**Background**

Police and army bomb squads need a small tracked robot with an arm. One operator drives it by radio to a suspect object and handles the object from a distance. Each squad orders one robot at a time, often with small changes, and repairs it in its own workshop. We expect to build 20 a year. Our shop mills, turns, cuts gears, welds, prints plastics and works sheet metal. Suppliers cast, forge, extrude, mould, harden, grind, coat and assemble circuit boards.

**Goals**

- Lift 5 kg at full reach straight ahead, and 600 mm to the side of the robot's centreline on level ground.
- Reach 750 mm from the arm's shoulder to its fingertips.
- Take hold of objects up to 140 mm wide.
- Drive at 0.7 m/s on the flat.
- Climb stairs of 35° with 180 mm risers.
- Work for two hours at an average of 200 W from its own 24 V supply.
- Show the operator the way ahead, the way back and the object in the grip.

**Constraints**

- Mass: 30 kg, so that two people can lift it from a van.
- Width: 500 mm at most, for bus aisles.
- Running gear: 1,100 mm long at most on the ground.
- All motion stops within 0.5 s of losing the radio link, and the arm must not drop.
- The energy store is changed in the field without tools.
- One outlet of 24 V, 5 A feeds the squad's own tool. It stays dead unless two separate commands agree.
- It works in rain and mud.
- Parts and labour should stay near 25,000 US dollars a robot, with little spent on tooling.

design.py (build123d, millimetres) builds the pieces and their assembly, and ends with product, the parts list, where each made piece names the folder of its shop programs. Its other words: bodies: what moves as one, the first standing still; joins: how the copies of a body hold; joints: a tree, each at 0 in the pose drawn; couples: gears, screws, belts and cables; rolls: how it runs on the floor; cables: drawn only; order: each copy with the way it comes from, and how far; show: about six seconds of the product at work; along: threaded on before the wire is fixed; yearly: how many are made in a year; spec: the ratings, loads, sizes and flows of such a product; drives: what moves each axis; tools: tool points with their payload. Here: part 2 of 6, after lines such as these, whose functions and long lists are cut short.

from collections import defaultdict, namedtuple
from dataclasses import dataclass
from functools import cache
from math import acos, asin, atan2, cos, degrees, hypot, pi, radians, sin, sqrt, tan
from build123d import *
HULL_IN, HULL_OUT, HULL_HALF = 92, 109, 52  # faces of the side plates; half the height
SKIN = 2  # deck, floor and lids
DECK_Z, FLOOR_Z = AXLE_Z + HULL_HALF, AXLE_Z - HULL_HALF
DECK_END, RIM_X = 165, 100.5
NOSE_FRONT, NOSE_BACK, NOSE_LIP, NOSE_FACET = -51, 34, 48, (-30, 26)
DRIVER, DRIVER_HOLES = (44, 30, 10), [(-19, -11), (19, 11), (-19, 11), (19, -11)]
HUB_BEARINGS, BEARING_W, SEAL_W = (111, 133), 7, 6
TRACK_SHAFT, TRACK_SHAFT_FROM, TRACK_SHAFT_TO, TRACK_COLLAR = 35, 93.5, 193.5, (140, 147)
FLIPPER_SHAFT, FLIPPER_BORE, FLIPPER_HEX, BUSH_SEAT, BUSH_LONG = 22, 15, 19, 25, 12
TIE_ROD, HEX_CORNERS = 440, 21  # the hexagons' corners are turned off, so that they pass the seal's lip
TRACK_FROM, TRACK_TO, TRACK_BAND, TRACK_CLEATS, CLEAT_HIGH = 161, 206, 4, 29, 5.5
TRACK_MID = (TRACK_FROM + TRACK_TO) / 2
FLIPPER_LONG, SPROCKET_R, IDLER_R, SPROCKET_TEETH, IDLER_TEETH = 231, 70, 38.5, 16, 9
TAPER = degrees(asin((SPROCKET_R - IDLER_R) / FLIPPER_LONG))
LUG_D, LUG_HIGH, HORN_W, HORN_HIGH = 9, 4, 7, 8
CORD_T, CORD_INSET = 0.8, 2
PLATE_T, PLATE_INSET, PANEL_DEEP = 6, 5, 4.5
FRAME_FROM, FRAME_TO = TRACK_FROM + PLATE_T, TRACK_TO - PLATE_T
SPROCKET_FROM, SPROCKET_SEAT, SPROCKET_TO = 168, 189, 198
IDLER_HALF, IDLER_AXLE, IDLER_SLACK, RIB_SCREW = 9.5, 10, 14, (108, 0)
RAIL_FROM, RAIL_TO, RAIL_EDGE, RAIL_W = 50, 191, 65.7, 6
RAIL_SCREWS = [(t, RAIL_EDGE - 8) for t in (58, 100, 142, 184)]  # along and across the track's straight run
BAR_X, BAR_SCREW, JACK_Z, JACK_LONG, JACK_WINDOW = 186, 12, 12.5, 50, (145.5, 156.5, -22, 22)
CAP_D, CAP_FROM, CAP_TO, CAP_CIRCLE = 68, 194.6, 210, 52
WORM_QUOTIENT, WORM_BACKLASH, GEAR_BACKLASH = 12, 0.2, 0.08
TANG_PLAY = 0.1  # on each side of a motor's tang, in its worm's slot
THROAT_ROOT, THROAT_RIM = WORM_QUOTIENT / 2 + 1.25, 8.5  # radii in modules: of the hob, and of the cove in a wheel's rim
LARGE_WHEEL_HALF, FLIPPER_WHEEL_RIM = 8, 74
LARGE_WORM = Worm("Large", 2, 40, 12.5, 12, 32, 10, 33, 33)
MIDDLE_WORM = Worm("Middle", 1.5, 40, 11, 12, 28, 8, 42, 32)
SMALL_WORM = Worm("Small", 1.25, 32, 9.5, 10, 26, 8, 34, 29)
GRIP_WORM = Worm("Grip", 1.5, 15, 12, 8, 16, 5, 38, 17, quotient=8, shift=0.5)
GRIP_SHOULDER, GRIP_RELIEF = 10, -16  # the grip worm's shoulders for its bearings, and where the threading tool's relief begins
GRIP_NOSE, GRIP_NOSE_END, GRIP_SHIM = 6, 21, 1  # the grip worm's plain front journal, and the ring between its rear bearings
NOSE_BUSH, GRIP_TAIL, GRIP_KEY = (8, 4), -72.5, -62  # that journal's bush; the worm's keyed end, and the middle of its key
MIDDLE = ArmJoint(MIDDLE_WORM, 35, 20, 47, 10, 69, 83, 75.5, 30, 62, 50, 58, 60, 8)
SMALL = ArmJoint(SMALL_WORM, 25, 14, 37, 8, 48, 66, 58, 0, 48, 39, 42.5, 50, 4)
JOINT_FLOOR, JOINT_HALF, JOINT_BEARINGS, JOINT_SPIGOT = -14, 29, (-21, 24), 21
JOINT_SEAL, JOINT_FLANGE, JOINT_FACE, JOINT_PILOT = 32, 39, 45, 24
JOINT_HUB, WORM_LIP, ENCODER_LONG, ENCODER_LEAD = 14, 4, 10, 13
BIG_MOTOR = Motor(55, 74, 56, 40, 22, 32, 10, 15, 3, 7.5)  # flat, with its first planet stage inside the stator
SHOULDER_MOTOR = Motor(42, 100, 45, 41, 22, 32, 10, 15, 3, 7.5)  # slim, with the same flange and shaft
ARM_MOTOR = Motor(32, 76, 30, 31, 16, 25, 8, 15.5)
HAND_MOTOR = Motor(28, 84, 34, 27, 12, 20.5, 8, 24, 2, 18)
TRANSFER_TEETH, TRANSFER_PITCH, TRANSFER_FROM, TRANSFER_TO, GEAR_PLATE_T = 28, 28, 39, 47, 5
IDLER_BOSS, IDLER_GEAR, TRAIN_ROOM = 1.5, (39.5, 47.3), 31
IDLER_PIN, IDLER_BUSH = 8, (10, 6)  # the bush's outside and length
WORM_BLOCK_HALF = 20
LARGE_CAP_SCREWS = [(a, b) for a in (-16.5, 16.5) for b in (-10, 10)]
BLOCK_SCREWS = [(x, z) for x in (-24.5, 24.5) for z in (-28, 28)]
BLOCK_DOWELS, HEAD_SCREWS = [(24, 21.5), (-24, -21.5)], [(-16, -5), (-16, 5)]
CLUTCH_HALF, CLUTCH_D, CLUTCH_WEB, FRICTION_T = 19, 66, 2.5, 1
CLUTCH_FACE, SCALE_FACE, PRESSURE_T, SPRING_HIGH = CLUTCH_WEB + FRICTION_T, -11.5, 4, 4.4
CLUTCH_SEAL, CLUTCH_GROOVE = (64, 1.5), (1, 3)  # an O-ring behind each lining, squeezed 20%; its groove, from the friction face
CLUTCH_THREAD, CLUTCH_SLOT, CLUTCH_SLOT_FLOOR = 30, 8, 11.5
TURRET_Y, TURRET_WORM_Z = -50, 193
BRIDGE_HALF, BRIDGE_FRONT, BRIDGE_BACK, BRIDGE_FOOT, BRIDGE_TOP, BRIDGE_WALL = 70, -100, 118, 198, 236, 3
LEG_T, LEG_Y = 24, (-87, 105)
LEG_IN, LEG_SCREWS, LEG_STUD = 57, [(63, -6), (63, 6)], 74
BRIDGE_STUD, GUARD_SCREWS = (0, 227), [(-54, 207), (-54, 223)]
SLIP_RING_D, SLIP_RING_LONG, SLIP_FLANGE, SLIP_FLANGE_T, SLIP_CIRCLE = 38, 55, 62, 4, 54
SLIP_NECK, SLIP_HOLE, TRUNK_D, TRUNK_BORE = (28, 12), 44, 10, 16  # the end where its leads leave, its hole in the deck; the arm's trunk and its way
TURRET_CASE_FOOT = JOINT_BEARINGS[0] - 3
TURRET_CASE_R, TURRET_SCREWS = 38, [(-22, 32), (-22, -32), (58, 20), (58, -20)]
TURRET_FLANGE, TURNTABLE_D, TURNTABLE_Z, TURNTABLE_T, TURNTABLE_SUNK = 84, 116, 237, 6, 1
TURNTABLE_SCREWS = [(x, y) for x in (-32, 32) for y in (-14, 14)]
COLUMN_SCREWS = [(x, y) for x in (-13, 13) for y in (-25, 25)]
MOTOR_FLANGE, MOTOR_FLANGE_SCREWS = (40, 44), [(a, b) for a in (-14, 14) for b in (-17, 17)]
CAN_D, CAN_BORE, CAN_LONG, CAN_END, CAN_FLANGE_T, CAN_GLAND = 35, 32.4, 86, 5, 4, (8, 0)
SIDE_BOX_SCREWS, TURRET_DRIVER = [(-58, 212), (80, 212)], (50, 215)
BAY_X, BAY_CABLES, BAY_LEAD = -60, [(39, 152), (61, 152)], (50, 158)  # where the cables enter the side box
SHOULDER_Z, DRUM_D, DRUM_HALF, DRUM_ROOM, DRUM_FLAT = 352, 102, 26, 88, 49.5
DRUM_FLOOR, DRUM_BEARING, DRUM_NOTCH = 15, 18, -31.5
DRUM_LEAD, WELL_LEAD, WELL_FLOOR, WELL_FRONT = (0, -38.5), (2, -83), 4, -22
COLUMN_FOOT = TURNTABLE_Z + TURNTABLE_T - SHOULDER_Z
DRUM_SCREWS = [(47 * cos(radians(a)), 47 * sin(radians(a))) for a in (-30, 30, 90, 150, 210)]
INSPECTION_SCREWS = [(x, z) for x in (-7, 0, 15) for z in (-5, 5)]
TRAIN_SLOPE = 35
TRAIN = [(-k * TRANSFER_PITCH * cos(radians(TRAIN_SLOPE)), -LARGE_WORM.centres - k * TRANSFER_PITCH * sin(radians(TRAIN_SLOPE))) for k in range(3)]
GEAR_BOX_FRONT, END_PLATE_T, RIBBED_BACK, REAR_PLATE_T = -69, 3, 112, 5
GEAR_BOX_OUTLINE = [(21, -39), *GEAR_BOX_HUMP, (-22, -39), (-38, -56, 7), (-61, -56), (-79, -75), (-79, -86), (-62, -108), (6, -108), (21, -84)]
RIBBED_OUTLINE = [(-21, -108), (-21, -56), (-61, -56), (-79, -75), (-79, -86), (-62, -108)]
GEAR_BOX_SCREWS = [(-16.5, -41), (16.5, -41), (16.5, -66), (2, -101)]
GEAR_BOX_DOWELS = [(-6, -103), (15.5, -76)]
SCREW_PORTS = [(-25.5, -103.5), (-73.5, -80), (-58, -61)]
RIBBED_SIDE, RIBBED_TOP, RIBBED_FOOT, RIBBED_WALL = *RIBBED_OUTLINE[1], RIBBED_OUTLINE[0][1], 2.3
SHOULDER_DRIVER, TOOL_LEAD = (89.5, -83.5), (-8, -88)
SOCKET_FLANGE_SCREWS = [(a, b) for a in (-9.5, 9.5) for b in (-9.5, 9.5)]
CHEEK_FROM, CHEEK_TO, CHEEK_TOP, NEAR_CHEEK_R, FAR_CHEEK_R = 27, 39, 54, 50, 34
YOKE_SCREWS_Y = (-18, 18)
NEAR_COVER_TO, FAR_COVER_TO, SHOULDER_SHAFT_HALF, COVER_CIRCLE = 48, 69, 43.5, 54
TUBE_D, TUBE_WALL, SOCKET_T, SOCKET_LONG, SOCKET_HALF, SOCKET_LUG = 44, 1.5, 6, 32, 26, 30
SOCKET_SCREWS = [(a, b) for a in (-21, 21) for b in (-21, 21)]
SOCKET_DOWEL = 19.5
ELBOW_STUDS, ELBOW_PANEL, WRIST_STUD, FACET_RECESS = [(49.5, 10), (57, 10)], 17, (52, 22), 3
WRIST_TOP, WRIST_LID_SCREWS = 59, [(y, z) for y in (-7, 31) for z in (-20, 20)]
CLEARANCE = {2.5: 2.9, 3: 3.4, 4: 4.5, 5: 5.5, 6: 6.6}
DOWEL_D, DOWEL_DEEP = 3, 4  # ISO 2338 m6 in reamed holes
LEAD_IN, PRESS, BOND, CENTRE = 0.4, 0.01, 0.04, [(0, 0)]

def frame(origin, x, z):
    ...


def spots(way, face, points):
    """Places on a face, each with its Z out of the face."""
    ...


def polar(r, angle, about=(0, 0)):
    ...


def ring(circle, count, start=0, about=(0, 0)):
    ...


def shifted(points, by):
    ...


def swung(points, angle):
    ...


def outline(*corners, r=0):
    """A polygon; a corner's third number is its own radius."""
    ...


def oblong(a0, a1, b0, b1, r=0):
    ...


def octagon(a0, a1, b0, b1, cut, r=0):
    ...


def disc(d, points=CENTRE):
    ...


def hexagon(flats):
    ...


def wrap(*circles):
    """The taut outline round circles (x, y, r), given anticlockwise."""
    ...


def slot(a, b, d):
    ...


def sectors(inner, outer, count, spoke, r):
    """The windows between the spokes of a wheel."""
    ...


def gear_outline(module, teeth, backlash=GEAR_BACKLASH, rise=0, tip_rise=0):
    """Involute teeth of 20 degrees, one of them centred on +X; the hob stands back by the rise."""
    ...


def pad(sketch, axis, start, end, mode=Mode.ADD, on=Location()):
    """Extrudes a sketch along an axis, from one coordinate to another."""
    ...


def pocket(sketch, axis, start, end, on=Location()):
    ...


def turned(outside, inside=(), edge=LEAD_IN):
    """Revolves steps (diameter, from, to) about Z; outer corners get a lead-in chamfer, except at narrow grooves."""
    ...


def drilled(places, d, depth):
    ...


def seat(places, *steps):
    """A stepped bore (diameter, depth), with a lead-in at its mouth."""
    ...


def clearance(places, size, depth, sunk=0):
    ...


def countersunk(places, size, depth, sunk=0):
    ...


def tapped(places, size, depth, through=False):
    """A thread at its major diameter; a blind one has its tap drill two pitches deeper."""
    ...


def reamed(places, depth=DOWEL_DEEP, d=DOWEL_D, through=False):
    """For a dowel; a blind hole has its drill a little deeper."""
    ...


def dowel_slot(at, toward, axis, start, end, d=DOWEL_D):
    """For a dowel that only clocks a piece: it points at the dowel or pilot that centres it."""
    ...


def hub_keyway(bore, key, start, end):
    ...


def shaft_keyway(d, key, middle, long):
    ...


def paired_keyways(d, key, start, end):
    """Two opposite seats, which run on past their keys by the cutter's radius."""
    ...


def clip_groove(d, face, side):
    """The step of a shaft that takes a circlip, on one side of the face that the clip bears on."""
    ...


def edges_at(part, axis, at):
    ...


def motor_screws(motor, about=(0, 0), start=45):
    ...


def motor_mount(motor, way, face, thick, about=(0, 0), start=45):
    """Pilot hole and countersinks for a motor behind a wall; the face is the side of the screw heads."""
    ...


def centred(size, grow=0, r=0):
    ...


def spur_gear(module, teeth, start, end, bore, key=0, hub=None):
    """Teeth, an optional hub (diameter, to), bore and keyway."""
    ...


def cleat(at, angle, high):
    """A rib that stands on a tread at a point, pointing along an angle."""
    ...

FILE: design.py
# ---------------------------------------------------------------- flipper; X runs from the axle to the idler


def flipper_outline(grow):
    return wrap((0, 0, SPROCKET_R + grow), (FLIPPER_LONG, 0, IDLER_R + grow))


def along_track(grow):
    """A point, grown out from the track's inner face, and the outward angle at each cleat."""
    big, small, run = SPROCKET_R + TRACK_BAND / 2, IDLER_R + TRACK_BAND / 2, FLIPPER_LONG * cos(radians(TAPER))
    hub_arc, tip_arc = big * radians(90 + TAPER), small * radians(90 - TAPER)
    half = []
    for k in range(TRACK_CLEATS // 2 + 1):
        s = k * 2 * (hub_arc + run + tip_arc) / TRACK_CLEATS
        if s < hub_arc:
            angle = 180 - degrees(s / big)
            half.append((polar(SPROCKET_R + grow, angle), angle))
        elif s < hub_arc + run:
            half.append((swung([(s - hub_arc, SPROCKET_R + grow)], -TAPER)[0], 90 - TAPER))
        else:
            angle = 90 - TAPER - degrees((s - hub_arc - run) / small)
            half.append((polar(IDLER_R + grow, angle, (FLIPPER_LONG, 0)), angle))
    return half + [((x, -y), -angle) for (x, y), angle in half[1:]]


@cache
def make_track_cord():
    """The endless woven carcass on the track's pitch line; the mould holds it by its inner edge."""
    with BuildPart() as cord:
        pad(flipper_outline((TRACK_BAND + CORD_T) / 2) - flipper_outline((TRACK_BAND - CORD_T) / 2), "Z", TRACK_FROM, TRACK_TO - CORD_INSET)
    return cord.part


@cache
def make_track():
    """An endless band, moulded round its carcass."""
    lugs = along_track(LUG_D / 2 - LUG_HIGH)
    with BuildPart() as track:
        with BuildSketch() as section:
            add(flipper_outline(TRACK_BAND))
            add(flipper_outline(0), mode=Mode.SUBTRACT)
            add([cleat(at, angle, CLEAT_HIGH) for at, angle in along_track(TRACK_BAND)])
            add(disc(LUG_D, [at for at, _ in lugs]) & flipper_outline(TRACK_BAND / 2))
        pad(section.sketch, "Z", TRACK_FROM, TRACK_TO)
        with BuildSketch() as horns:
            add([outline(*shifted(swung([(0, -3.5), (0, 3.5), (-HORN_HIGH, 2), (-HORN_HIGH, -2)], angle), at)) for at, angle in along_track(0)])
        pad(horns.sketch, "Z", TRACK_MID - HORN_W / 2, TRACK_MID + HORN_W / 2)
        add(make_track_cord(), mode=Mode.SUBTRACT)
    return track.part


def horn_groove(r, start, end):
    """The steps of a track wheel's rim, with the groove for the guide horns."""
    near, far = TRACK_MID - HORN_W / 2 - 0.5, TRACK_MID + HORN_W / 2 + 0.5
    return [(2 * r, start, near), (2 * (r - HORN_HIGH - 0.5), near, far), (2 * r, far, end)]


def lug_pockets(r, count, start):
    return disc(LUG_D + 1, ring(2 * r + LUG_D - 2 * LUG_HIGH, count, start))


@cache
def make_sprocket():
    with BuildPart() as sprocket:
        turned([(42, SPROCKET_FROM, SPROCKET_FROM + 1), *horn_groove(SPROCKET_R, SPROCKET_FROM + 1, SPROCKET_TO)], [(TRACK_SHAFT, SPROCKET_FROM, SPROCKET_SEAT), (44, SPROCKET_SEAT, SPROCKET_TO)], edge=0)
        pocket(lug_pockets(SPROCKET_R, SPROCKET_TEETH, 0), "Z", SPROCKET_FROM, SPROCKET_TO)
        pocket(sectors(52, 118, 6, 5, 6.5), "Z", SPROCKET_FROM, SPROCKET_TO)
        pocket(sectors(52, 125, 6, 5, 6.5), "Z", SPROCKET_FROM, TRACK_MID - HORN_W)
        pocket(disc(118), "Z", SPROCKET_SEAT, SPROCKET_TO)
        pocket(disc(125), "Z", TRACK_MID + HORN_W, SPROCKET_TO)
        hub_keyway(TRACK_SHAFT, 6, SPROCKET_FROM, SPROCKET_SEAT)
    return sprocket.part


@cache
def make_idler():
    start, end = TRACK_MID - IDLER_HALF, TRACK_MID + IDLER_HALF
    with BuildPart() as idler:
        turned(horn_groove(IDLER_R, start, end), [(18.92, start, start + 5), (17, start + 5, end - 5), (18.92, end - 5, end)], edge=0)
        pocket(lug_pockets(IDLER_R, IDLER_TEETH, 180), "Z", start, end)
        pocket(disc(14, ring(39, 6)), "Z", start, end)
    return idler.part


@cache
def make_idler_axle():
    with BuildPart() as axle:
        turned([(14, FRAME_FROM, TRACK_MID - IDLER_HALF), (IDLER_AXLE + PRESS, TRACK_MID - IDLER_HALF, FRAME_TO)])
        tapped(spots("+Z", FRAME_TO, CENTRE), 5, 9)
        tapped(spots("-Z", FRAME_FROM, CENTRE), 5, 9)
    return axle.part


def rail_screws():
    upper = swung(RAIL_SCREWS, -TAPER)
    return upper + [(x, -y) for x, y in upper]


def bar_screws():
    return [(BAR_X, -BAR_SCREW), (BAR_X, BAR_SCREW)]


def tension_slot(back=4):
    return slot((FLIPPER_LONG - back, 0), (FLIPPER_LONG + 3, 0), CLEARANCE[5])


def edge_grooves():
    """Lighten a flipper's plates from the inside, between the rail screws."""
    ends = [swung([(start, RAIL_EDGE - 7.7), (start + 22, RAIL_EDGE - 7.7)], -TAPER) for start in range(26, 153, 42)]
    return [slot(*[(x, side * y) for x, y in pair], 8) for pair in ends for side in (-1, 1)]


@cache
def make_outer_plate():
    floor = TRACK_TO - PANEL_DEEP
    with BuildPart() as plate:
        pad(flipper_outline(-PLATE_INSET), "Z", FRAME_TO, TRACK_TO)
        pocket(outline((104, 0), (38, 19), (38, -19), r=3.5), "Z", floor, TRACK_TO)
        for side in (-1, 1):  # panels between the crossed ribs
            pocket(outline(*[(x, side * y) for x, y in ((110, 3), (132, 34), (-4, 53), (-4, 38), (16, 38), (32, 26))], r=3.5), "Z", floor, TRACK_TO)
            pocket(outline(*[(x, side * y) for x, y in ((115, 2), (219, 2), (219, 22), (137, 33))], r=3.5), "Z", floor, TRACK_TO)
        with BuildSketch() as heel:
            SlotArc(CenterArc((0, 0), 46, 116, 128, mode=Mode.PRIVATE), 16)
        pocket(heel.sketch, "Z", floor, TRACK_TO)
        with BuildSketch() as toe:
            SlotArc(CenterArc((FLIPPER_LONG, 0), 21, -90, 180, mode=Mode.PRIVATE), 16)
            SlotArc(CenterArc((0, 0), 59.5, 76, 208, mode=Mode.PRIVATE), 7)
            add(edge_grooves())
        pocket(toe.sketch, "Z", FRAME_TO, FRAME_TO + PANEL_DEEP)
        seat(spots("+Z", TRACK_TO, CENTRE), (32, PLATE_T))
        tapped(spots("+Z", TRACK_TO, ring(CAP_CIRCLE, 6)), 5, PLATE_T, through=True)
        tapped(spots("+Z", TRACK_TO, [RIB_SCREW]), 3, PLATE_T, through=True)
        clearance(spots("+Z", TRACK_TO, rail_screws() + bar_screws()), 4, PLATE_T)
        pocket(tension_slot(), "Z", FRAME_TO, TRACK_TO)
    return plate.part


@cache
def make_inner_plate():
    floor = TRACK_FROM + 1.5
    with BuildPart() as plate:
        pad(flipper_outline(-PLATE_INSET), "Z", TRACK_FROM, FRAME_FROM)
        pocket(outline((32, -47), (170, -28), (170, 28), (32, 47), r=6.5), "Z", floor, FRAME_FROM)
        with BuildSketch() as ends:
            SlotArc(CenterArc((0, 0), 44, 76, 208, mode=Mode.PRIVATE), 32)
            SlotArc(CenterArc((FLIPPER_LONG, 0), 21, -135, 270, mode=Mode.PRIVATE), 16)
            add(edge_grooves())
        pocket(ends.sketch, "Z", floor, FRAME_FROM)
        pocket(oblong(*JACK_WINDOW, 4), "Z", TRACK_FROM, floor)  # lets a key, but no finger, reach both jack screws
        seat(spots("+Z", FRAME_FROM, CENTRE), (47 - PRESS, PLATE_T))
        tapped(spots("+Z", FRAME_FROM, rail_screws() + bar_screws()), 4, PLATE_T, through=True)
        pocket(tension_slot(IDLER_SLACK), "Z", TRACK_FROM, FRAME_FROM)  # slid back, the idler lets the track's horns pass
    return plate.part


@cache
def make_guide_rail():
    """Backs the track's straight run and spaces the plates; Z is across the track, from its middle."""
    half, groove = (FRAME_TO - FRAME_FROM) / 2, HORN_W / 2 + 0.5
    with BuildPart() as rail:
        back = RAIL_EDGE - RAIL_W
        lugs = [corner for x, y in RAIL_SCREWS for corner in ((x - 10, back, 4.5), (x - 4, y - 5, 4), (x + 4, y - 5, 4), (x + 10, back, 4.5))]
        pad(outline((RAIL_FROM, back), *lugs[1:-1], (RAIL_TO, back), (RAIL_TO, RAIL_EDGE, 4), (RAIL_FROM, RAIL_EDGE, 4)), "Z", -half, half)
        pocket(oblong(RAIL_FROM, RAIL_TO, -groove, groove), "Y", SPROCKET_R - HORN_HIGH - 0.5, RAIL_EDGE)
        clearance(spots("+Z", half, RAIL_SCREWS), 4, 2 * half)
    return rail.part


def jack_screws():
    return [(0, TRACK_MID - JACK_Z), (0, TRACK_MID + JACK_Z)]


@cache
def make_tension_bar():
    with BuildPart() as bar:
        pad(oblong(BAR_X - 4, BAR_X + 4, -17, 17), "Z", FRAME_FROM, FRAME_TO)
        clearance(spots("+Z", FRAME_TO, bar_screws()), 4, FRAME_TO - FRAME_FROM)
        tapped(spots("+X", BAR_X + 4, jack_screws()), 4, 8, through=True)
    return bar.part


@cache
def make_hub_cap():
    with BuildPart() as cap:
        turned([(31.95, CAP_FROM, TRACK_TO), (CAP_D, TRACK_TO, CAP_TO)])
        pocket(hexagon(FLIPPER_HEX), "Z", CAP_FROM, CAP_TO)
        countersunk(spots("+Z", CAP_TO, ring(CAP_CIRCLE, 6)), 5, CAP_TO - TRACK_TO)
    return cap.part


@cache
def make_flipper_shaft():
    """A pair butt in the clutch hub and end flush with the hub caps, so the tie rod loads them and no bearing."""
    bore, corner, r, tip = FLIPPER_BORE / 2, HEX_CORNERS / 2, (FLIPPER_SHAFT - 0.05) / 2, 1
    with BuildPart() as shaft:
        inner = [(bore, 0), (corner - tip, 0), (corner, tip), (corner, CLUTCH_HALF), (r, CLUTCH_HALF + 0.5)]
        outer = [(r, CAP_FROM - 1.8), (corner, CAP_FROM), (corner, CAP_TO - tip), (corner - tip, CAP_TO), (bore, CAP_TO)]  # a 15 degree cone leads the seal's lip on
        revolve(Plane.XZ * outline(*inner, *outer), Axis.Z)
        for start, end in ((0, CLUTCH_HALF), (CAP_FROM, CAP_TO)):
            pocket(disc(FLIPPER_SHAFT) - hexagon(FLIPPER_HEX - 0.05), "Z", start, end)
    return shaft.part


# ---------------------------------------------------------------- worm gearing


def thread_half(worm):
    """Half the length of a worm's thread, on its pitch cylinder."""
    return round(worm.module * sqrt(2 * worm.teeth))


def worm_gap(worm, r):
    """Half the width of a worm's gap at a radius."""
    return worm.lead / 4 + WORM_BACKLASH / 4 + (r - worm.quotient * worm.module / 2) * tan(radians(20))


def worm_journal(worm):
    return worm.journal + PRESS


@cache
def make_worm(worm, stock=0):
    """Right-handed, about Z, with a gap centred on +X; the motor's end is -Z. Stock is left on the journals for grinding."""
    m, half = worm.module, thread_half(worm)
    pitch = worm.quotient * m / 2
    root, tip = pitch - 1.25 * m, pitch + m
    crest, foot = half - m, half + 1.25 * m  # both ends are coned, so that the thread has no feather edge
    relief, journal = int(20 * root - 1) / 10, worm_journal(worm) + stock
    near, far = worm.width - worm.drive_end, worm.far_end - worm.width
    tail, neck, turns = [(journal, far, worm.far_end)], relief, int(foot / worm.lead) + 2
    if worm is LARGE_WORM:
        drive = [(BIG_MOTOR.shaft - BOND, -TRANSFER_TO, -TRANSFER_FROM), (journal, -TRANSFER_FROM, near)]
    elif worm is GRIP_WORM:
        near += GRIP_SHIM + worm.width
        drive = [(HAND_MOTOR.shaft - BOND, GRIP_TAIL, -worm.drive_end - 1.2), (journal, -worm.drive_end - 0.5, near)]
        tail = [(journal, far, worm.far_end - 1), (GRIP_NOSE - 0.05, worm.far_end - 1, GRIP_NOSE_END)]
        neck, turns = GRIP_SHOULDER, int(-GRIP_RELIEF / worm.lead)  # the groove runs on through the front shoulder, which is screwed in between the wheels
    else:
        drive = [(journal, -worm.drive_end, near)]
    floor, mouth = worm_gap(worm, root), worm_gap(worm, tip + 0.2)
    with BuildPart() as groove:
        section = Plane.XZ * outline((root, -floor), (tip + 0.2, -mouth), (tip + 0.2, mouth), (root, floor))
        sweep(section, Helix(worm.lead, worm.lead, pitch), is_frenet=True)
    with BuildPart() as screw:
        turned([*drive, (neck, near, -foot), (2 * tip, -crest, crest), (neck, foot, far), *tail], edge=0.3)
        if worm is GRIP_WORM:
            pocket(disc(2 * tip) - disc(relief), "Z", GRIP_RELIEF, -foot)
        for k in range(-turns, turns):
            add(Pos(0, 0, k * worm.lead) * groove.part, mode=Mode.SUBTRACT, clean=False)
        if worm is LARGE_WORM:
            shaft_keyway(BIG_MOTOR.shaft, 3, -(TRANSFER_FROM + TRANSFER_TO) / 2, 7)
            drilled(spots("+Z", worm.far_end, CENTRE), 7, 56)
        elif worm is GRIP_WORM:
            shaft_keyway(HAND_MOTOR.shaft, HAND_MOTOR.key, GRIP_KEY, HAND_MOTOR.key_long)
        else:
            tang = ARM_MOTOR.shaft / 4 + TANG_PLAY
            pocket(oblong(-10, 10, -tang, tang), "Z", -worm.drive_end, 6 - worm.drive_end)  # takes the motor's tang, inside the bearing's ring
    return screw.part


def throat_rise(worm, radius, z):
    """How far a throat, its radius in modules, has risen at a distance from the wheel's middle."""
    return radius * worm.module - sqrt((radius * worm.module) ** 2 - z**2)


def wheel_teeth(worm):
    """Right-handed teeth that curve round the worm, so that they bear along a line."""
    sections = []
    for z in [k * worm.face / 4 for k in range(-2, 3)]:
        twist = degrees(z / WORM_QUOTIENT / (worm.module * worm.teeth / 2))
        teeth = gear_outline(worm.module, worm.teeth, WORM_BACKLASH / 2, throat_rise(worm, THROAT_ROOT, z), throat_rise(worm, THROAT_RIM, z))
        sections.append(Pos(0, 0, z) * Rot(0, 0, twist) * teeth)
    loft(sections)


@cache
def make_joint_wheel(joint):
    half = JOINT_HUB / 2
    with BuildPart() as wheel:
        wheel_teeth(joint.worm)
        pad(disc(joint.shaft + 11), "Z", -half, half)
        seat(spots("+Z", half, CENTRE), (joint.shaft, 2 * half))
        hub_keyway(joint.shaft, joint.key, -half, half)
    return wheel.part


@cache
def make_shoulder_wheel():
    half, face = LARGE_WHEEL_HALF, LARGE_WORM.face / 2
    with BuildPart() as wheel:
        wheel_teeth(LARGE_WORM)
        pad(disc(50), "Z", -half - 3, half)
        seat(spots("+Z", half, CENTRE), (MIDDLE.shaft, 2 * half + 3))
        pocket(disc(68) - disc(50), "Z", -1, face)
        drilled(spots("+Z", -1, ring(59, 10, 18)), 8, face - 1)
        hub_keyway(MIDDLE.shaft, MIDDLE.key, -half - 3, half)
    return wheel.part


@cache
def make_flipper_wheel():
    half = LARGE_WHEEL_HALF
    with BuildPart() as wheel:
        wheel_teeth(LARGE_WORM)
        pad(disc(FLIPPER_WHEEL_RIM), "Z", -half, half)
        seat(spots("+Z", half, CENTRE), (CLUTCH_D + 0.4, half - CLUTCH_WEB), (CLUTCH_THREAD, 2 * half))
        seat(spots("-Z", -half, CENTRE), (CLUTCH_D + 0.4, half - CLUTCH_WEB))
    return wheel.part


def sealed_rim(face, way, thick):
    """The steps of a clutch plate's rim, with the groove for its O-ring."""
    marks = [face + way * depth for depth in (0, *CLUTCH_GROOVE, thick)]
    return [(d, *sorted(ends)) for d, ends in zip((CLUTCH_D, CLUTCH_SEAL[0], CLUTCH_D), zip(marks, marks[1:]))][::way]


@cache
def make_clutch_hub():
    """Once the slip is set to 120 Nm, the slots under the nut are stopped with sealant."""
    face, d = CLUTCH_FACE, CLUTCH_THREAD
    with BuildPart() as hub:
        flange = [(35, -CLUTCH_HALF, SCALE_FACE), (42, SCALE_FACE, -face - 5), *sealed_rim(-face, -1, 5)]
        turned([*flange, (d - 0.05, -face, face + 3), (d - 2, face + 3, face + 6), (d, face + 6, CLUTCH_HALF)])  # ends in M30 x 1.5
        for side in (-1, 1):  # for the pressure ring's tabs
            pocket(slot((0, face), (0, 2 * CLUTCH_HALF), CLUTCH_SLOT), "Y", side * CLUTCH_SLOT_FLOOR, side * d)
        pocket(hexagon(FLIPPER_HEX), "Z", -CLUTCH_HALF, CLUTCH_HALF)
    return hub.part


@cache
def make_pressure_ring():
    """Its tabs turn it with the hub, so that both linings drive and no torque reaches the nut."""
    tab, tip, relief = CLUTCH_SLOT / 2 - 0.1, CLUTCH_SLOT_FLOOR + 0.3, 4.4
    with BuildPart() as plate:
        turned(sealed_rim(0, 1, PRESSURE_T), [(CLUTCH_THREAD + 0.2, 0, PRESSURE_T)], edge=0)
        for side in (-1, 1):
            pad(oblong(-tab, tab, side * tip, side * 17), "Z", 0, PRESSURE_T)
            pocket(disc(relief, [(s * (tab + relief / 2 + 0.01), side * 14.5) for s in (-1, 1)]), "Z", 0, PRESSURE_T)
    return plate.part


@cache
def make_friction_disc():
    """Lies dry in a recess of the wheel; an O-ring shuts out the grease of the teeth."""
    with BuildPart() as lining:
        pad(disc(CLUTCH_D) - disc(CLUTCH_THREAD + 0.3), "Z", 0, FRICTION_T)
    return lining.part


def large_cap_screws():
    return shifted(LARGE_CAP_SCREWS, (0, LARGE_WORM.centres))


@cache
def make_worm_block():
    """Holds a flipper's upright worm; in the axle housing's frame."""
    half, end, axis = WORM_BLOCK_HALF, LARGE_WORM.far_end, [(0, LARGE_WORM.centres)]
    back = LARGE_WORM.centres + half
    with BuildPart() as block:
        pad(outline((-half, NOSE_BACK), (half, NOSE_BACK), (half, back - 5), (half - 8, back), (8 - half, back), (-half, back - 5)), "Z", -end, end)
        for side in (-1, 1):
            pad(oblong(-29, 29, side * 18, side * end), "Y", NOSE_BACK, NOSE_BACK + 7)
        seat(spots("+Z", end, axis), (LARGE_WORM.seat - PRESS, 2 * end))
        pocket(oblong(-10, 10, -28, 28, 3.5), "Y", NOSE_BACK, NOSE_BACK + 10)
        clearance(spots("+Y", NOSE_BACK + 7, BLOCK_SCREWS), 4, 7)
        reamed(spots("-Y", NOSE_BACK, BLOCK_DOWELS[1:]), 7, through=True)
        dowel_slot(*BLOCK_DOWELS, "Y", NOSE_BACK, NOSE_BACK + 7)
        tapped(spots("-Y", NOSE_BACK, HEAD_SCREWS), 2.5, 5)
        for way, face in (("+Z", end), ("-Z", -end)):
            tapped(spots(way, face, large_cap_screws()), 4, 8)
    return block.part

@cache
def make_gear_plate():
    """Closes the worm block and carries idler gear and motor; in the axle housing's frame."""
    foot, top = LARGE_WORM.drive_end, LARGE_WORM.drive_end + GEAR_PLATE_T
    worm, idler, motor = [(0, LARGE_WORM.centres + k * TRANSFER_PITCH) for k in range(3)]
    with BuildPart() as plate:
        pad(oblong(-23, 23, NOSE_BACK + 1, motor[1] + 21, 6), "Z", foot, top)
        drilled(spots("+Z", top, [worm]), 24, GEAR_PLATE_T)
        countersunk(spots("+Z", top, large_cap_screws()), 4, GEAR_PLATE_T)
        pad(disc(14, [idler]), "Z", top, top + IDLER_BOSS)
        tapped(spots("+Z", top + IDLER_BOSS, [idler]), 6, GEAR_PLATE_T + IDLER_BOSS, through=True)
        motor_mount(BIG_MOTOR, "+Z", top, GEAR_PLATE_T, motor)
    return plate.part


@cache
def make_large_worm_cap():
    with BuildPart() as cap:
        pad(oblong(-WORM_BLOCK_HALF, WORM_BLOCK_HALF, -18, 18, 5), "Z", 0, 4)
        drilled(spots("-Z", 0, CENTRE), 24, 1)
        clearance(spots("+Z", 4, LARGE_CAP_SCREWS), 4, 4)
    return cap.part


@cache
def make_transfer_gear():
    with BuildPart() as gear:
        spur_gear(1, TRANSFER_TEETH, TRANSFER_FROM, TRANSFER_TO, BIG_MOTOR.shaft, 3)
        tapped(spots("+Z", TRANSFER_TO, ring(18, 2, 90)), 3, TRANSFER_TO - TRANSFER_FROM, through=True)  # for jacking it off
    return gear.part


@cache
def make_idler_gear(stock=0):
    """Hardened like its neighbours, and bushed. Stock is left in the bore for grinding."""
    with BuildPart() as gear:
        spur_gear(1, TRANSFER_TEETH, *IDLER_GEAR, IDLER_BUSH[0] - stock)
    return gear.part


# ---------------------------------------------------------------- turret, elbow and wrist joints
# Z is the joint's axis, toward its output; the worm lies along Y at +X. "cap" is the side, +1 or -1, of the worm's cap.


def rim_screws(joint):
    return ring(joint.rim_circle, 6, joint.rim_start)


def encoder_screws(joint):
    return ring(joint.encoder_circle, 3, 60)


def flange_screws(joint):
    return ring(joint.flange_circle, 6, 30)


def socket_dowels(joint):
    """On the housing's face."""
    return [(joint.worm.centres, side * SOCKET_DOWEL) for side in (-1, 1)]


def end_cap_screws(joint):
    return ring(joint.cap - 9, joint.cap_screws, 180 / joint.cap_screws)


def worm_cap_screws(worm):
    return ring(worm.seat + 6, 6, 30)


def side_y(sign):
    return "+Y" if sign > 0 else "-Y"


def worm_room(joint, cap, bottom=-JOINT_HALF, lip=True):
    """The wheel's room, the far bearing's seat, and the worm's bore with its cap's screws."""
    worm, top = joint.worm, JOINT_HALF
    axis, face = (worm.centres, 0), cap * (worm.far_end + WORM_LIP)
    seat(spots("+Z", top, CENTRE), (joint.room, top - JOINT_FLOOR), (joint.seat - PRESS, top - JOINT_BEARINGS[0]), (joint.seat - 4, top - bottom))
    long = worm.far_end + worm.drive_end + WORM_LIP
    seat(spots(side_y(cap), face, [axis]), *([(worm.seat - PRESS, long), (worm.seat - 6, long + WORM_LIP)] if lip else [(worm.seat - PRESS, long + WORM_LIP)]))
    tapped(spots(side_y(cap), face, shifted(worm_cap_screws(worm), axis)), 3, 6)


def arm_housing_holes(joint, cap):
    """For the sleeve, the end cap, the tube's socket and the encoder's lead."""
    worm = joint.worm
    face = -cap * (worm.drive_end + WORM_LIP)
    tapped(spots("+Z", JOINT_HALF, rim_screws(joint)), 3, 7)
    tapped(spots("-Z", -JOINT_HALF, end_cap_screws(joint)), 3, 6)
    tapped(spots(side_y(-cap), face, shifted(SOCKET_SCREWS, (worm.centres, 0))), 4, 7)
    reamed(spots(side_y(-cap), face, socket_dowels(joint)))
    drilled(spots(side_y(-cap), face, [(worm.centres - ENCODER_LEAD, ENCODER_LEAD)]), 4, abs(face) - 12)


def output_bore(joint):
    """The steps round a joint's output bearing and seal."""
    return [(joint.seat - PRESS, JOINT_SPIGOT, JOINT_BEARINGS[1] + BEARING_W), (joint.seat - 4, JOINT_SEAL - 1, JOINT_SEAL), (joint.seat + 5, JOINT_SEAL, JOINT_SEAL + SEAL_W)]


@cache
def make_sleeve(joint):
    top = JOINT_FACE - 0.6
    with BuildPart() as sleeve:
        turned([(joint.room - 0.04, JOINT_SPIGOT, JOINT_HALF), (joint.rim, JOINT_HALF, top)], [*output_bore(joint), (joint.flange + 2, JOINT_SEAL + SEAL_W, top)])
        clearance(spots("+Z", top, rim_screws(joint)), 3, top - JOINT_HALF, sunk=top - JOINT_HALF - 6)
        tapped(spots("-Z", JOINT_SPIGOT, encoder_screws(joint)), 2.5, 5)
    return sleeve.part


def joint_shaft(joint, flange, face, way=12):
    """A hollow shaft with circlip groove, keyways, seal collar, flange and pilot."""
    d, groove, collar = joint.shaft + PRESS, clip_groove(joint.shaft, JOINT_BEARINGS[0], -1), JOINT_BEARINGS[1] + BEARING_W
    steps = [(d, groove[1] - 2.8, groove[1]), groove, (d, groove[2], collar), (joint.shaft + 5, collar, JOINT_FLANGE), (flange, JOINT_FLANGE, face), (JOINT_PILOT - 0.03, face, face + 2)]
    turned(steps, [(joint.bore, groove[1] - 2.8, collar), (way, collar, face + 2)])
    paired_keyways(joint.shaft, joint.key, -JOINT_HUB / 2, JOINT_HUB / 2)


@cache
def make_output_shaft(joint):
    with BuildPart() as shaft:
        joint_shaft(joint, joint.flange, JOINT_FACE)
        tapped(spots("+Z", JOINT_FACE, flange_screws(joint)), 4, JOINT_FACE - JOINT_FLANGE, through=True)
    return shaft.part


@cache
def make_turret_shaft():
    face = TURNTABLE_Z - TURRET_WORM_Z
    with BuildPart() as shaft:
        joint_shaft(MIDDLE, TURRET_FLANGE, face, MIDDLE.bore)
        tapped(spots("+Z", face, TURNTABLE_SCREWS), 5, face - JOINT_FLANGE, through=True)
    return shaft.part


@cache
def make_end_cap(joint):
    """Z points out of the housing."""
    rim, spigot, high = joint.cap / 2, joint.seat / 2 - 2.03, 10
    with BuildPart() as cap:
        revolve(Plane.XZ * outline((0, high - 2), (spigot - 5, high - 2), (spigot - 5, -2), (spigot - LEAD_IN, -2), (spigot, LEAD_IN - 2), (spigot, 0), (rim, 0), (rim, 4), (rim - 9, high), (0, high)), Axis.Z)
        clearance(spots("+Z", high, end_cap_screws(joint)), 3, high, sunk=high - 3)
    return cap.part


@cache
def make_worm_cap(worm):
    with BuildPart() as cap:
        turned([(worm.seat - 0.05, -WORM_LIP, 0), (worm.seat + 12, 0, 3)])
        drilled(spots("-Z", -WORM_LIP, CENTRE), worm.seat - 7, 2)
        drilled(spots("+Z", 3, CENTRE), 8, 2)
        clearance(spots("+Z", 3, worm_cap_screws(worm)), 3, 3)
    return cap.part


@cache
def make_elbow_housing():
    worm, rim = MIDDLE_WORM, MIDDLE.rim / 2
    foot, top, back = -worm.drive_end - WORM_LIP, worm.far_end + WORM_LIP, worm.centres + SOCKET_HALF
    with BuildPart() as housing:
        with BuildSketch() as side:
            add(wrap((0, 0, rim), (4, foot, 0), (back, foot, 0), (back, -20, 0)))
            add(outline((0, -20), (back, -20), (back, top - 18), (back - 6, top), (0, top)))
            fillet(side.vertices().sort_by_distance((sqrt(rim**2 - top**2), top, 0))[0], 9)
        pad(side.sketch, "Z", -JOINT_HALF, JOINT_HALF)
        drilled(spots("+Y", top + 8, [(worm.centres, 0)]), worm.seat + 13, 8)
        worm_room(MIDDLE, 1)
        arm_housing_holes(MIDDLE, 1)
        for side in (-1, 1):  # recessed panels
            pocket(outline((44, -34), (62, -34), (62, 16), (57, 26), (44, 18), r=4.5), "Z", side * ELBOW_PANEL, side * JOINT_HALF)
        tapped(spots("-Z", -ELBOW_PANEL, ELBOW_STUDS), 3, 5)
        pocket(sectors(62, 78, 10, 3, 3.2), "Z", -JOINT_HALF, 6 - JOINT_HALF)
    return housing.part


def wrist_facet():
    """The wrist housing's front facet: X runs down it, Z out of it."""
    start, end = Vector(WRIST_TOP, -11, 0), Vector(47, -SMALL_WORM.far_end - WORM_LIP, 0)
    return frame((start + end) / 2, end - start, (end - start).cross(Vector(0, 0, -1)))


def wrist_studs():
    return [*spots("+Z", JOINT_HALF, [WRIST_STUD]), *spots("-Z", -JOINT_HALF, [WRIST_STUD]), wrist_facet() * Pos(0, 0, -FACET_RECESS)]


@cache
def make_wrist_housing():
    worm, rim = SMALL_WORM, SMALL.rim / 2
    back, front = worm.drive_end + WORM_LIP, -worm.far_end - WORM_LIP
    with BuildPart() as housing:
        pad(outline((-rim, 14), (-10, back), (WRIST_TOP, back), (WRIST_TOP, -11), (47, front), (-14, front), (-rim, -14)), "Z", -JOINT_HALF, JOINT_HALF)
        chamfer(edges_at(housing, "X", WRIST_TOP).filter_by(Axis.Y), 2)
        worm_room(SMALL, -1)
        arm_housing_holes(SMALL, -1)
        pocket(oblong(-3, 26, -16, 16, 4.5), "X", 44, WRIST_TOP)  # grease room
        drilled(spots("+X", 44, [(5, 0)]), 5, 6)
        tapped(spots("+X", WRIST_TOP, WRIST_LID_SCREWS), 2.5, 4)
        pocket(outline((-9, -21), (8, -9), (8, 9), (-9, 21), r=3.2), "Z", -FACET_RECESS, 0, on=wrist_facet())
        tapped(wrist_studs(), 2.5, 6)
        for side in (-1, 1):
            pocket(outline((36, -18), (44, -18), (52, -7), (52, 0), (46, 25), (36, 25), r=3.5), "Z", side * 17, side * JOINT_HALF)
    return housing.part


@cache
def make_wrist_lid():
    with BuildPart() as lid:
        pad(oblong(-11, 37, -26, 26, 1), "Z", 0, SKIN)
        clearance(spots("+Z", SKIN, WRIST_LID_SCREWS), 2.5, SKIN)
    return lid.part


def slip_ring_screws():
    return ring(SLIP_CIRCLE, 3, 60)


@cache
def make_turret_case():
    worm, r, bottom = MIDDLE_WORM, TURRET_CASE_R, TURRET_CASE_FOOT
    foot, top, back = -worm.drive_end - WORM_LIP, worm.far_end + WORM_LIP, worm.centres + 24
    with BuildPart() as case:
        waist = [(back, -15), (back - 7, -9, 8.5), (back - 7, 9, 8.5), (back, 15)]
        pad(outline((-r, -16), (-27, -36), (0, -r, 10), (15, foot), (back, foot), *waist, (back, top), (18, top), (0, r), (-27, 36), (-r, 16)), "Z", bottom, JOINT_HALF)
        drilled(spots("+Y", top + 4, [(worm.centres, 0)]), worm.seat + 13, 4)
        worm_room(MIDDLE, 1, bottom, lip=False)
        pocket(oblong(38, 52, -36, 27, 6.5), "Z", 17, JOINT_HALF)
        pocket(oblong(33, 52, -36, 27, 6.5), "Z", bottom, -17)
        clearance(spots("-Z", bottom, TURRET_SCREWS), 4, JOINT_HALF - bottom, sunk=JOINT_HALF - bottom - 25)
        tapped(spots("-Z", bottom, slip_ring_screws()), 3, 7)
        tapped(spots("-Y", foot, shifted(MOTOR_FLANGE_SCREWS, (worm.centres, 0))), 4, 7)
        drilled(spots("-X", -r, [(0, ENCODER_LEAD)]), 4, 6)
    return case.part


@cache
def make_motor_flange():
    """Its spigot centres the motor on the worm's bore and stops the bearing."""
    bore = MIDDLE_WORM.seat
    with BuildPart() as flange:
        pad(centred(MOTOR_FLANGE, r=4), "Z", 0, SOCKET_T)
        pad(disc(bore - 0.05) - disc(bore - 6) - disc(9, motor_screws(ARM_MOTOR, start=0)), "Z", -WORM_LIP, 0)
        motor_mount(ARM_MOTOR, "-Z", 0, SOCKET_T, start=0)
        clearance(spots("+Z", SOCKET_T, MOTOR_FLANGE_SCREWS), 4, SOCKET_T)
    return flange.part


@cache
def make_motor_can():
    """Keeps rain and spray from the turret's motor and brake."""
    floor = CAN_LONG - CAN_END
    with BuildPart() as can:
        turned([(CAN_D, 0, CAN_LONG)], [(CAN_BORE, 0, floor), (0, floor, CAN_LONG)])
        pad(centred(MOTOR_FLANGE, r=4) - disc(CAN_D - 1), "Z", 0, CAN_FLANGE_T)
        clearance(spots("-Z", 0, MOTOR_FLANGE_SCREWS), 4, CAN_FLANGE_T)
        tapped(spots("+Z", CAN_LONG, [CAN_GLAND]), 12, CAN_END, through=True)
    return can.part


# ---------------------------------------------------------------- bridge; the origin is on the floor under the turret axis


def leg_screws():
    return [(side * x, y + dy) for side in (-1, 1) for y in LEG_Y for x, dy in LEG_SCREWS]


def turret_driver_screws():
    return shifted(DRIVER_HOLES[:2], TURRET_DRIVER)


@cache
def make_bridge():
    half, wall, roof = BRIDGE_HALF, BRIDGE_HALF - BRIDGE_WALL, BRIDGE_TOP - 3
    face, spigot, seal = (TURRET_WORM_Z + s for s in (JOINT_HALF, JOINT_SPIGOT, JOINT_SEAL + SEAL_W))
    front, back, block = BRIDGE_FRONT + 7, BRIDGE_BACK - BRIDGE_WALL, LEG_IN
    with BuildPart() as bridge:
        pad(octagon(-half, half, BRIDGE_FRONT, BRIDGE_BACK, 5), "Z", BRIDGE_FOOT, BRIDGE_TOP)
        chamfer(edges_at(bridge, "Z", BRIDGE_TOP), 4)
        pocket(outline((-38, BRIDGE_FRONT - 1), (38, BRIDGE_FRONT - 1), (30, BRIDGE_FRONT + 4, 6.5), (-30, BRIDGE_FRONT + 4, 6.5)), "Z", BRIDGE_FOOT, BRIDGE_TOP)
        pocket(oblong(-48, 48, -84, 100, 8), "Z", BRIDGE_TOP - 1, BRIDGE_TOP)
        right = [(block, front), (block, LEG_Y[0] + 12), (wall, LEG_Y[0] + 22), (wall, LEG_Y[1] - 22), (block, LEG_Y[1] - 12), (block, back)]
        left, boss = [(-x, y) for x, y in right[::-1]], [(-wall, 29), (-44, 29), (-24, 45), (27, 45), (45, 16)]
        pocket(outline(*right, *left, r=6.5), "Z", BRIDGE_FOOT, face)
        pocket(outline(*right, *left[:3], *boss, *[(x, -y) for x, y in boss[::-1]], *left[3:], r=6.5), "Z", face, roof)
        pocket(oblong(-block, block - 2 * MIDDLE_WORM.centres, back - 8, BRIDGE_BACK), "Z", BRIDGE_FOOT, TURRET_WORM_Z + MOTOR_FLANGE[1] / 2)  # for the motor's can and its screws
        pad(disc(MIDDLE.room - 0.04), "Z", spigot, face)
        seat(spots("-Z", spigot, CENTRE), *[(d, TURRET_WORM_Z + end - spigot) for d, _, end in output_bore(MIDDLE)[:2]])
        seat(spots("+Z", seal, CENTRE), (MIDDLE.seat + 5, SEAL_W))
        drilled(spots("+Z", BRIDGE_TOP, CENTRE), TURRET_FLANGE + 2, BRIDGE_TOP - seal)
        tapped(spots("-Z", spigot, swung(encoder_screws(MIDDLE), 180)), 2.5, 5)
        tapped(spots("-Z", face, swung(TURRET_SCREWS, 180)), 4, 6.2)
        clearance(spots("+Z", BRIDGE_TOP, leg_screws()), 4, BRIDGE_TOP - BRIDGE_FOOT, sunk=BRIDGE_TOP - BRIDGE_FOOT - 20)
        tapped(spots("-X", -half, SIDE_BOX_SCREWS), 3, BRIDGE_WALL + 3, through=True)
        tapped(spots("-Y", BRIDGE_FRONT, GUARD_SCREWS), 3, front - BRIDGE_FRONT + 3, through=True)
        tapped(spots("-Y", BRIDGE_FRONT + 4, [BRIDGE_STUD]), 3, front - BRIDGE_FRONT - 4, through=True)
        clearance(spots("-X", -half, turret_driver_screws()), 3, BRIDGE_WALL)
    return bridge.part


@cache
def make_corner_guard():
    """The bumper ahead of the side box."""
    face, front, foot, top = BRIDGE_FRONT, BRIDGE_FRONT - 12, 163, BRIDGE_TOP - 4
    with BuildPart() as guard:
        pad(outline((-80, face), (-66, front), (-56, front), (-48, face)), "Z", foot, top)
        pocket(outline((front, top), (front + 6, top), (front, top - 6)), "X", -80, -48)
        pocket(outline((-73, face), (-65, front + 4), (-60, front + 4), (-60, face)), "Z", foot + 3, top - 7)
        clearance(spots("-Y", front, GUARD_SCREWS), 3, face - front, sunk=face - front - 4)
    return guard.part


def leg_underside():
    """X runs down the leg's sloping underside, Z out of it."""
    start, end = Vector(LEG_IN, 0, 184), Vector(86, 0, 147)
    return frame(start, end - start, (end - start).cross(Vector(0, -1, 0)))


@cache
def make_leg():
    foot = DECK_Z + SKIN
    with BuildPart() as leg:
        pad(outline((LEG_IN, BRIDGE_FOOT), (LEG_IN, 184), (86, 147, 6.5), (86, foot), (HULL_OUT, foot), (HULL_OUT, 154), (78, BRIDGE_FOOT)), "Y", -LEG_T / 2, LEG_T / 2)
        pocket(oblong(8, 40, -8, 8, 6.5), "Z", -15, 0, on=leg_underside())
        tapped(spots("+Z", BRIDGE_FOOT, LEG_SCREWS), 4, 11)
        tapped(spots("+Z", BRIDGE_FOOT, [(LEG_STUD, 0)]), 3, 7)
        clearance(spots("+Z", BRIDGE_FOOT, [(RIM_X, 0)]), 6, BRIDGE_FOOT - foot, sunk=BRIDGE_FOOT - foot - 14)
    return leg.part


@cache
def make_side_box():
    """Shuts in the turret's driver."""
    inner, outer, front, back, foot, top, wall = -BRIDGE_HALF, -BRIDGE_HALF - 20, -70, 90, DECK_Z + SKIN + 4, BRIDGE_TOP - 4, 2.5
    with BuildPart() as box:
        pad(outline((inner, front), (inner, back), (outer + 8, back), (outer, back - 8), (outer, front + 8), (outer + 8, front)), "Z", foot, top)
        chamfer(edges_at(box, "Z", top).filter_by(lambda e: e.center().X < inner - 1), 3)
        pocket(outline((inner, front + wall), (inner, back - wall), (outer + 9, back - wall), (outer + wall, back - 9), (outer + wall, front + 9), (outer + 9, front + wall)), "Z", foot + wall, top - 2)
        pad(oblong(front, back, foot, BRIDGE_FOOT + 1.5), "X", inner - 2, inner)  # the inner wall laps the bridge's side
        start, end, roof = BAY_CABLES[0][0] - 12, BAY_CABLES[1][0] + 12, BAY_LEAD[1] + 9
        pad(oblong(start, end, foot, roof), "X", inner, BAY_X)  # a bay under the bridge gives the cables room to bend
        pocket(oblong(start + wall, end - wall, foot + wall, roof - wall), "X", inner - 2, BAY_X - wall)
        drilled(spots("+X", BAY_X, BAY_CABLES), 8, wall)
        drilled(spots("+X", BAY_X, [BAY_LEAD]), 4, wall)
        pad(disc(10, SIDE_BOX_SCREWS), "X", outer + 2, inner)
        clearance(spots("-X", outer, SIDE_BOX_SCREWS), 3, inner - outer, sunk=inner - outer - 5)
    return box.part


@cache
def make_turntable():
    with BuildPart() as table:
        turned([(TURNTABLE_D, 0, 3), (TURRET_FLANGE + 4, 3, TURNTABLE_T)], [(JOINT_PILOT, 0, TURNTABLE_T)])
        countersunk(spots("+Z", TURNTABLE_T, TURNTABLE_SCREWS), 5, TURNTABLE_T, TURNTABLE_SUNK)
        countersunk(spots("-Z", 0, COLUMN_SCREWS), 5, TURNTABLE_T)
    return table.part


# ---------------------------------------------------------------- shoulder; the origin is on its axis


@cache
def make_shoulder_housing():
    half, end, axis = WORM_BLOCK_HALF, LARGE_WORM.far_end, [TRAIN[0]]
    with BuildPart() as housing:
        pad(disc(DRUM_D), "X", -DRUM_HALF, half)
        for side in (-1, 1):
            pocket(oblong(side * end, side * DRUM_D, -DRUM_D, DRUM_NOTCH), "X", -DRUM_HALF, half)
        pocket(oblong(-DRUM_D, -DRUM_FLAT, -20, 20), "X", -DRUM_HALF, half)
        pad(oblong(-end, end, COLUMN_FOOT, DRUM_NOTCH), "X", -half, half)
        seat(spots("+X", half, CENTRE), (DRUM_ROOM, half + DRUM_FLOOR), (MIDDLE.seat - PRESS, half + DRUM_BEARING + BEARING_W), (MIDDLE.seat - 4, half + DRUM_HALF))
        pocket(sectors(54, DRUM_ROOM - 2, 6, 4, 5.5), "X", 3 - DRUM_HALF, -DRUM_FLOOR)
        seat(spots("+Y", end, axis), (LARGE_WORM.seat - PRESS, 2 * end))
        for well in (oblong(-8.5, 8.5, COLUMN_FOOT + WELL_FLOOR, -80, 6.5), oblong(-16, 16, -93, -73, 6.5)):  # the trunk bends in here
            pocket(well, "Y", WELL_FRONT, end)
        drilled(spots("-Z", COLUMN_FOOT, CENTRE), TRUNK_BORE, WELL_FLOOR + 8)
        drilled(spots("-Y", -end, [TOOL_LEAD]), 6, end + WELL_FRONT)
        drilled(spots("+X", half, [WELL_LEAD]), 4, 5)
        tapped(spots("+X", half, DRUM_SCREWS), 3, 8)
        tapped(spots("+Y", end, shifted(LARGE_CAP_SCREWS, axis[0])), 4, 7.2)
        tapped(spots("-Y", -end, GEAR_BOX_SCREWS), 4, 7)
        reamed(spots("-Y", -end, GEAR_BOX_DOWELS))
        tapped(spots("-Z", COLUMN_FOOT, COLUMN_SCREWS), 5, 11)
        tapped(spots("-Y", -DRUM_FLAT, INSPECTION_SCREWS), 3, 8, through=True)
        drilled(spots("-Y", -DRUM_FLAT, [(7.5, 0)]), 8, 8)  # grease hole
    return housing.part


@cache
def make_drum_cover():
    lip = DRUM_BEARING + BEARING_W
    with BuildPart() as cover:
        turned([(DRUM_ROOM - 0.04, DRUM_FLOOR, WORM_BLOCK_HALF), (DRUM_D, WORM_BLOCK_HALF, DRUM_HALF)], [(MIDDLE.seat - PRESS, DRUM_FLOOR, lip), (MIDDLE.seat - 4, lip, DRUM_HALF)])
        clearance(spots("+Z", DRUM_HALF, DRUM_SCREWS), 3, DRUM_HALF - WORM_BLOCK_HALF, sunk=3)
        tapped(spots("-Z", DRUM_FLOOR, encoder_screws(MIDDLE)), 2.5, 5)
        drilled(spots("+Z", DRUM_HALF, [DRUM_LEAD]), 4, DRUM_HALF - DRUM_FLOOR)  # for the encoder's lead
    return cover.part


@cache
def make_inspection_plate():
    with BuildPart() as plate:
        pad(oblong(1 - DRUM_HALF, WORM_BLOCK_HALF - 1, -11.5, 11.5, 2), "Z", 0, SKIN)
        clearance(spots("+Z", SKIN, INSPECTION_SCREWS), 3, SKIN)
    return plate.part


def shoulder_keys():
    """From and to, under the near cheek, the wheel and the far cheek."""
    return ((-CHEEK_TO, -CHEEK_FROM), (-10.5, 7.5), (CHEEK_FROM, CHEEK_TO))


@cache
def make_shoulder_shaft():
    d, end = MIDDLE.shaft + PRESS, SHOULDER_SHAFT_HALF
    near, far = clip_groove(MIDDLE.shaft, -CHEEK_TO, -1), clip_groove(MIDDLE.shaft, CHEEK_TO, 1)
    with BuildPart() as shaft:
        turned([(d, -end, near[1]), near, (d, -CHEEK_TO, CHEEK_TO), far, (d, far[2], end)], [(MIDDLE.bore, -end, end)])
        for start, stop in ((-end, -CHEEK_FROM), shoulder_keys()[1], (CHEEK_FROM, end)):
            paired_keyways(MIDDLE.shaft, MIDDLE.key, start, stop)
    return shaft.part


@cache
def make_cheek(r):
    """X runs along the upper arm, Z outward."""
    hub = DRUM_BEARING + BEARING_W
    with BuildPart() as cheek:
        pad(wrap((0, 0, r), (CHEEK_TOP, -26, 0), (CHEEK_TOP, 26, 0)), "Z", CHEEK_FROM, CHEEK_TO)
        pad(disc(41), "Z", hub, CHEEK_FROM)
        seat(spots("+Z", CHEEK_TO, CENTRE), (MIDDLE.shaft, CHEEK_TO - hub))
        if r == NEAR_CHEEK_R:
            pocket(sectors(54, 85, 3, 9, 4.5), "Z", CHEEK_FROM + 2, CHEEK_TO)
        tapped(spots("+Z", CHEEK_TO, ring(COVER_CIRCLE, 3)), 3, 7)
        hub_keyway(MIDDLE.shaft, MIDDLE.key, hub, CHEEK_TO)
        tapped(spots("+X", CHEEK_TOP, [(y, (CHEEK_FROM + CHEEK_TO) / 2) for y in YOKE_SCREWS_Y]), 5, 11)
    return cheek.part


@cache
def make_cheek_cover(r, top, edge):
    wall = 2.5
    with BuildPart() as cover:
        revolve(Plane.XZ * outline((0, top - wall), (r - edge - 1, top - wall), (r - wall, top - edge - 1), (r - wall, CHEEK_TO), (r, CHEEK_TO), (r, top - edge), (r - edge, top), (0, top)), Axis.Z)
        pad(disc(10, ring(COVER_CIRCLE, 3)), "Z", CHEEK_TO, top - 2)
        clearance(spots("+Z", top, ring(COVER_CIRCLE, 3)), 3, top - CHEEK_TO, sunk=top - CHEEK_TO - 4)
    return cover.part


@cache
def make_gear_box():
    back = -LARGE_WORM.drive_end
    floor = back - GEAR_PLATE_T
    with BuildPart() as box:
        pad(outline(*GEAR_BOX_OUTLINE), "Y", GEAR_BOX_FRONT, back)
        pocket(disc(TRAIN_ROOM, TRAIN[:2]), "Y", GEAR_BOX_FRONT, floor)
        pocket(wrap((*TRAIN[2], 20.5), (*TRAIN[1], 16)), "Y", GEAR_BOX_FRONT, floor)
        pocket(wrap((-14, -93, 6.5), (6, -89, 6.5), (5, -80, 6.5)), "Y", GEAR_BOX_FRONT, floor)  # the tool's lead, walled off from the gears
        pocket(slot(TRAIN[2], TOOL_LEAD, 13), "Y", GEAR_BOX_FRONT, GEAR_BOX_FRONT + 13)  # where that lead crosses the wall
        drilled(spots("-Y", floor, [TRAIN[0]]), 24, GEAR_PLATE_T)
        drilled(spots("-Y", floor, [TOOL_LEAD]), 6, GEAR_PLATE_T)
        pad(disc(14, [TRAIN[1]]), "Y", floor - IDLER_BOSS, floor)
        tapped(spots("-Y", floor - IDLER_BOSS, [TRAIN[1]]), 6, GEAR_PLATE_T + IDLER_BOSS, through=True)
        motor_mount(SHOULDER_MOTOR, "-Y", floor, GEAR_PLATE_T, TRAIN[2], TRAIN_SLOPE + 45)
        reamed(spots("+Y", back, GEAR_BOX_DOWELS[1:]), DOWEL_DEEP + 0.5)
        dowel_slot(*GEAR_BOX_DOWELS, "Y", back - DOWEL_DEEP - 0.5, back)
        clearance(spots("-Y", GEAR_BOX_FRONT, GEAR_BOX_SCREWS + SCREW_PORTS), 4, back - GEAR_BOX_FRONT)
    return box.part


@cache
def make_end_plate():
    with BuildPart() as plate:
        pad(outline(*GEAR_BOX_OUTLINE), "Z", 0, END_PLATE_T)
        clearance(spots("+Z", END_PLATE_T, GEAR_BOX_SCREWS + SCREW_PORTS), 4, END_PLATE_T)
        drilled(spots("+Z", END_PLATE_T, [TRAIN[2]]), 16, END_PLATE_T)
        tapped(spots("+Z", END_PLATE_T, shifted(SOCKET_FLANGE_SCREWS, TRAIN[2])), 3, END_PLATE_T, through=True)
    return plate.part


def ribbed_section():
    """The outer and inner corners of the motor's extruded housing."""
    outer = list(RIBBED_OUTLINE[:2])
    for start, end, ribs in ((RIBBED_OUTLINE[1], RIBBED_OUTLINE[2], (0.5, 0.65, 0.8)), (RIBBED_OUTLINE[2], RIBBED_OUTLINE[3], (0.22, 0.42, 0.62, 0.82))):
        run = Vector(end) - Vector(start)
        along, inward = run.normalized(), run.normalized().rotate(Axis.Z, 90)
        for share in ribs:
            middle = Vector(start) + run * share
            outer += [tuple(middle + along * a + inward * b)[:2] for a, b in ((-1.3, 0), (-0.8, 1.3), (0.8, 1.3), (1.3, 0))]
        outer.append(end)
    side = RIBBED_SIDE - RIBBED_WALL
    inner = [(-30, -105.7), (-30, -101), (-28, -99), (side, -99), (side, -59), (-52, -59), (-56, -65), (-62, -65.5), (-69.5, -74), (-69.5, -86), (-68, -95), (-60, -105.7)]
    return outer + RIBBED_OUTLINE[4:], inner


def shoulder_driver_screws():
    return shifted(DRIVER_HOLES[:2], SHOULDER_DRIVER)
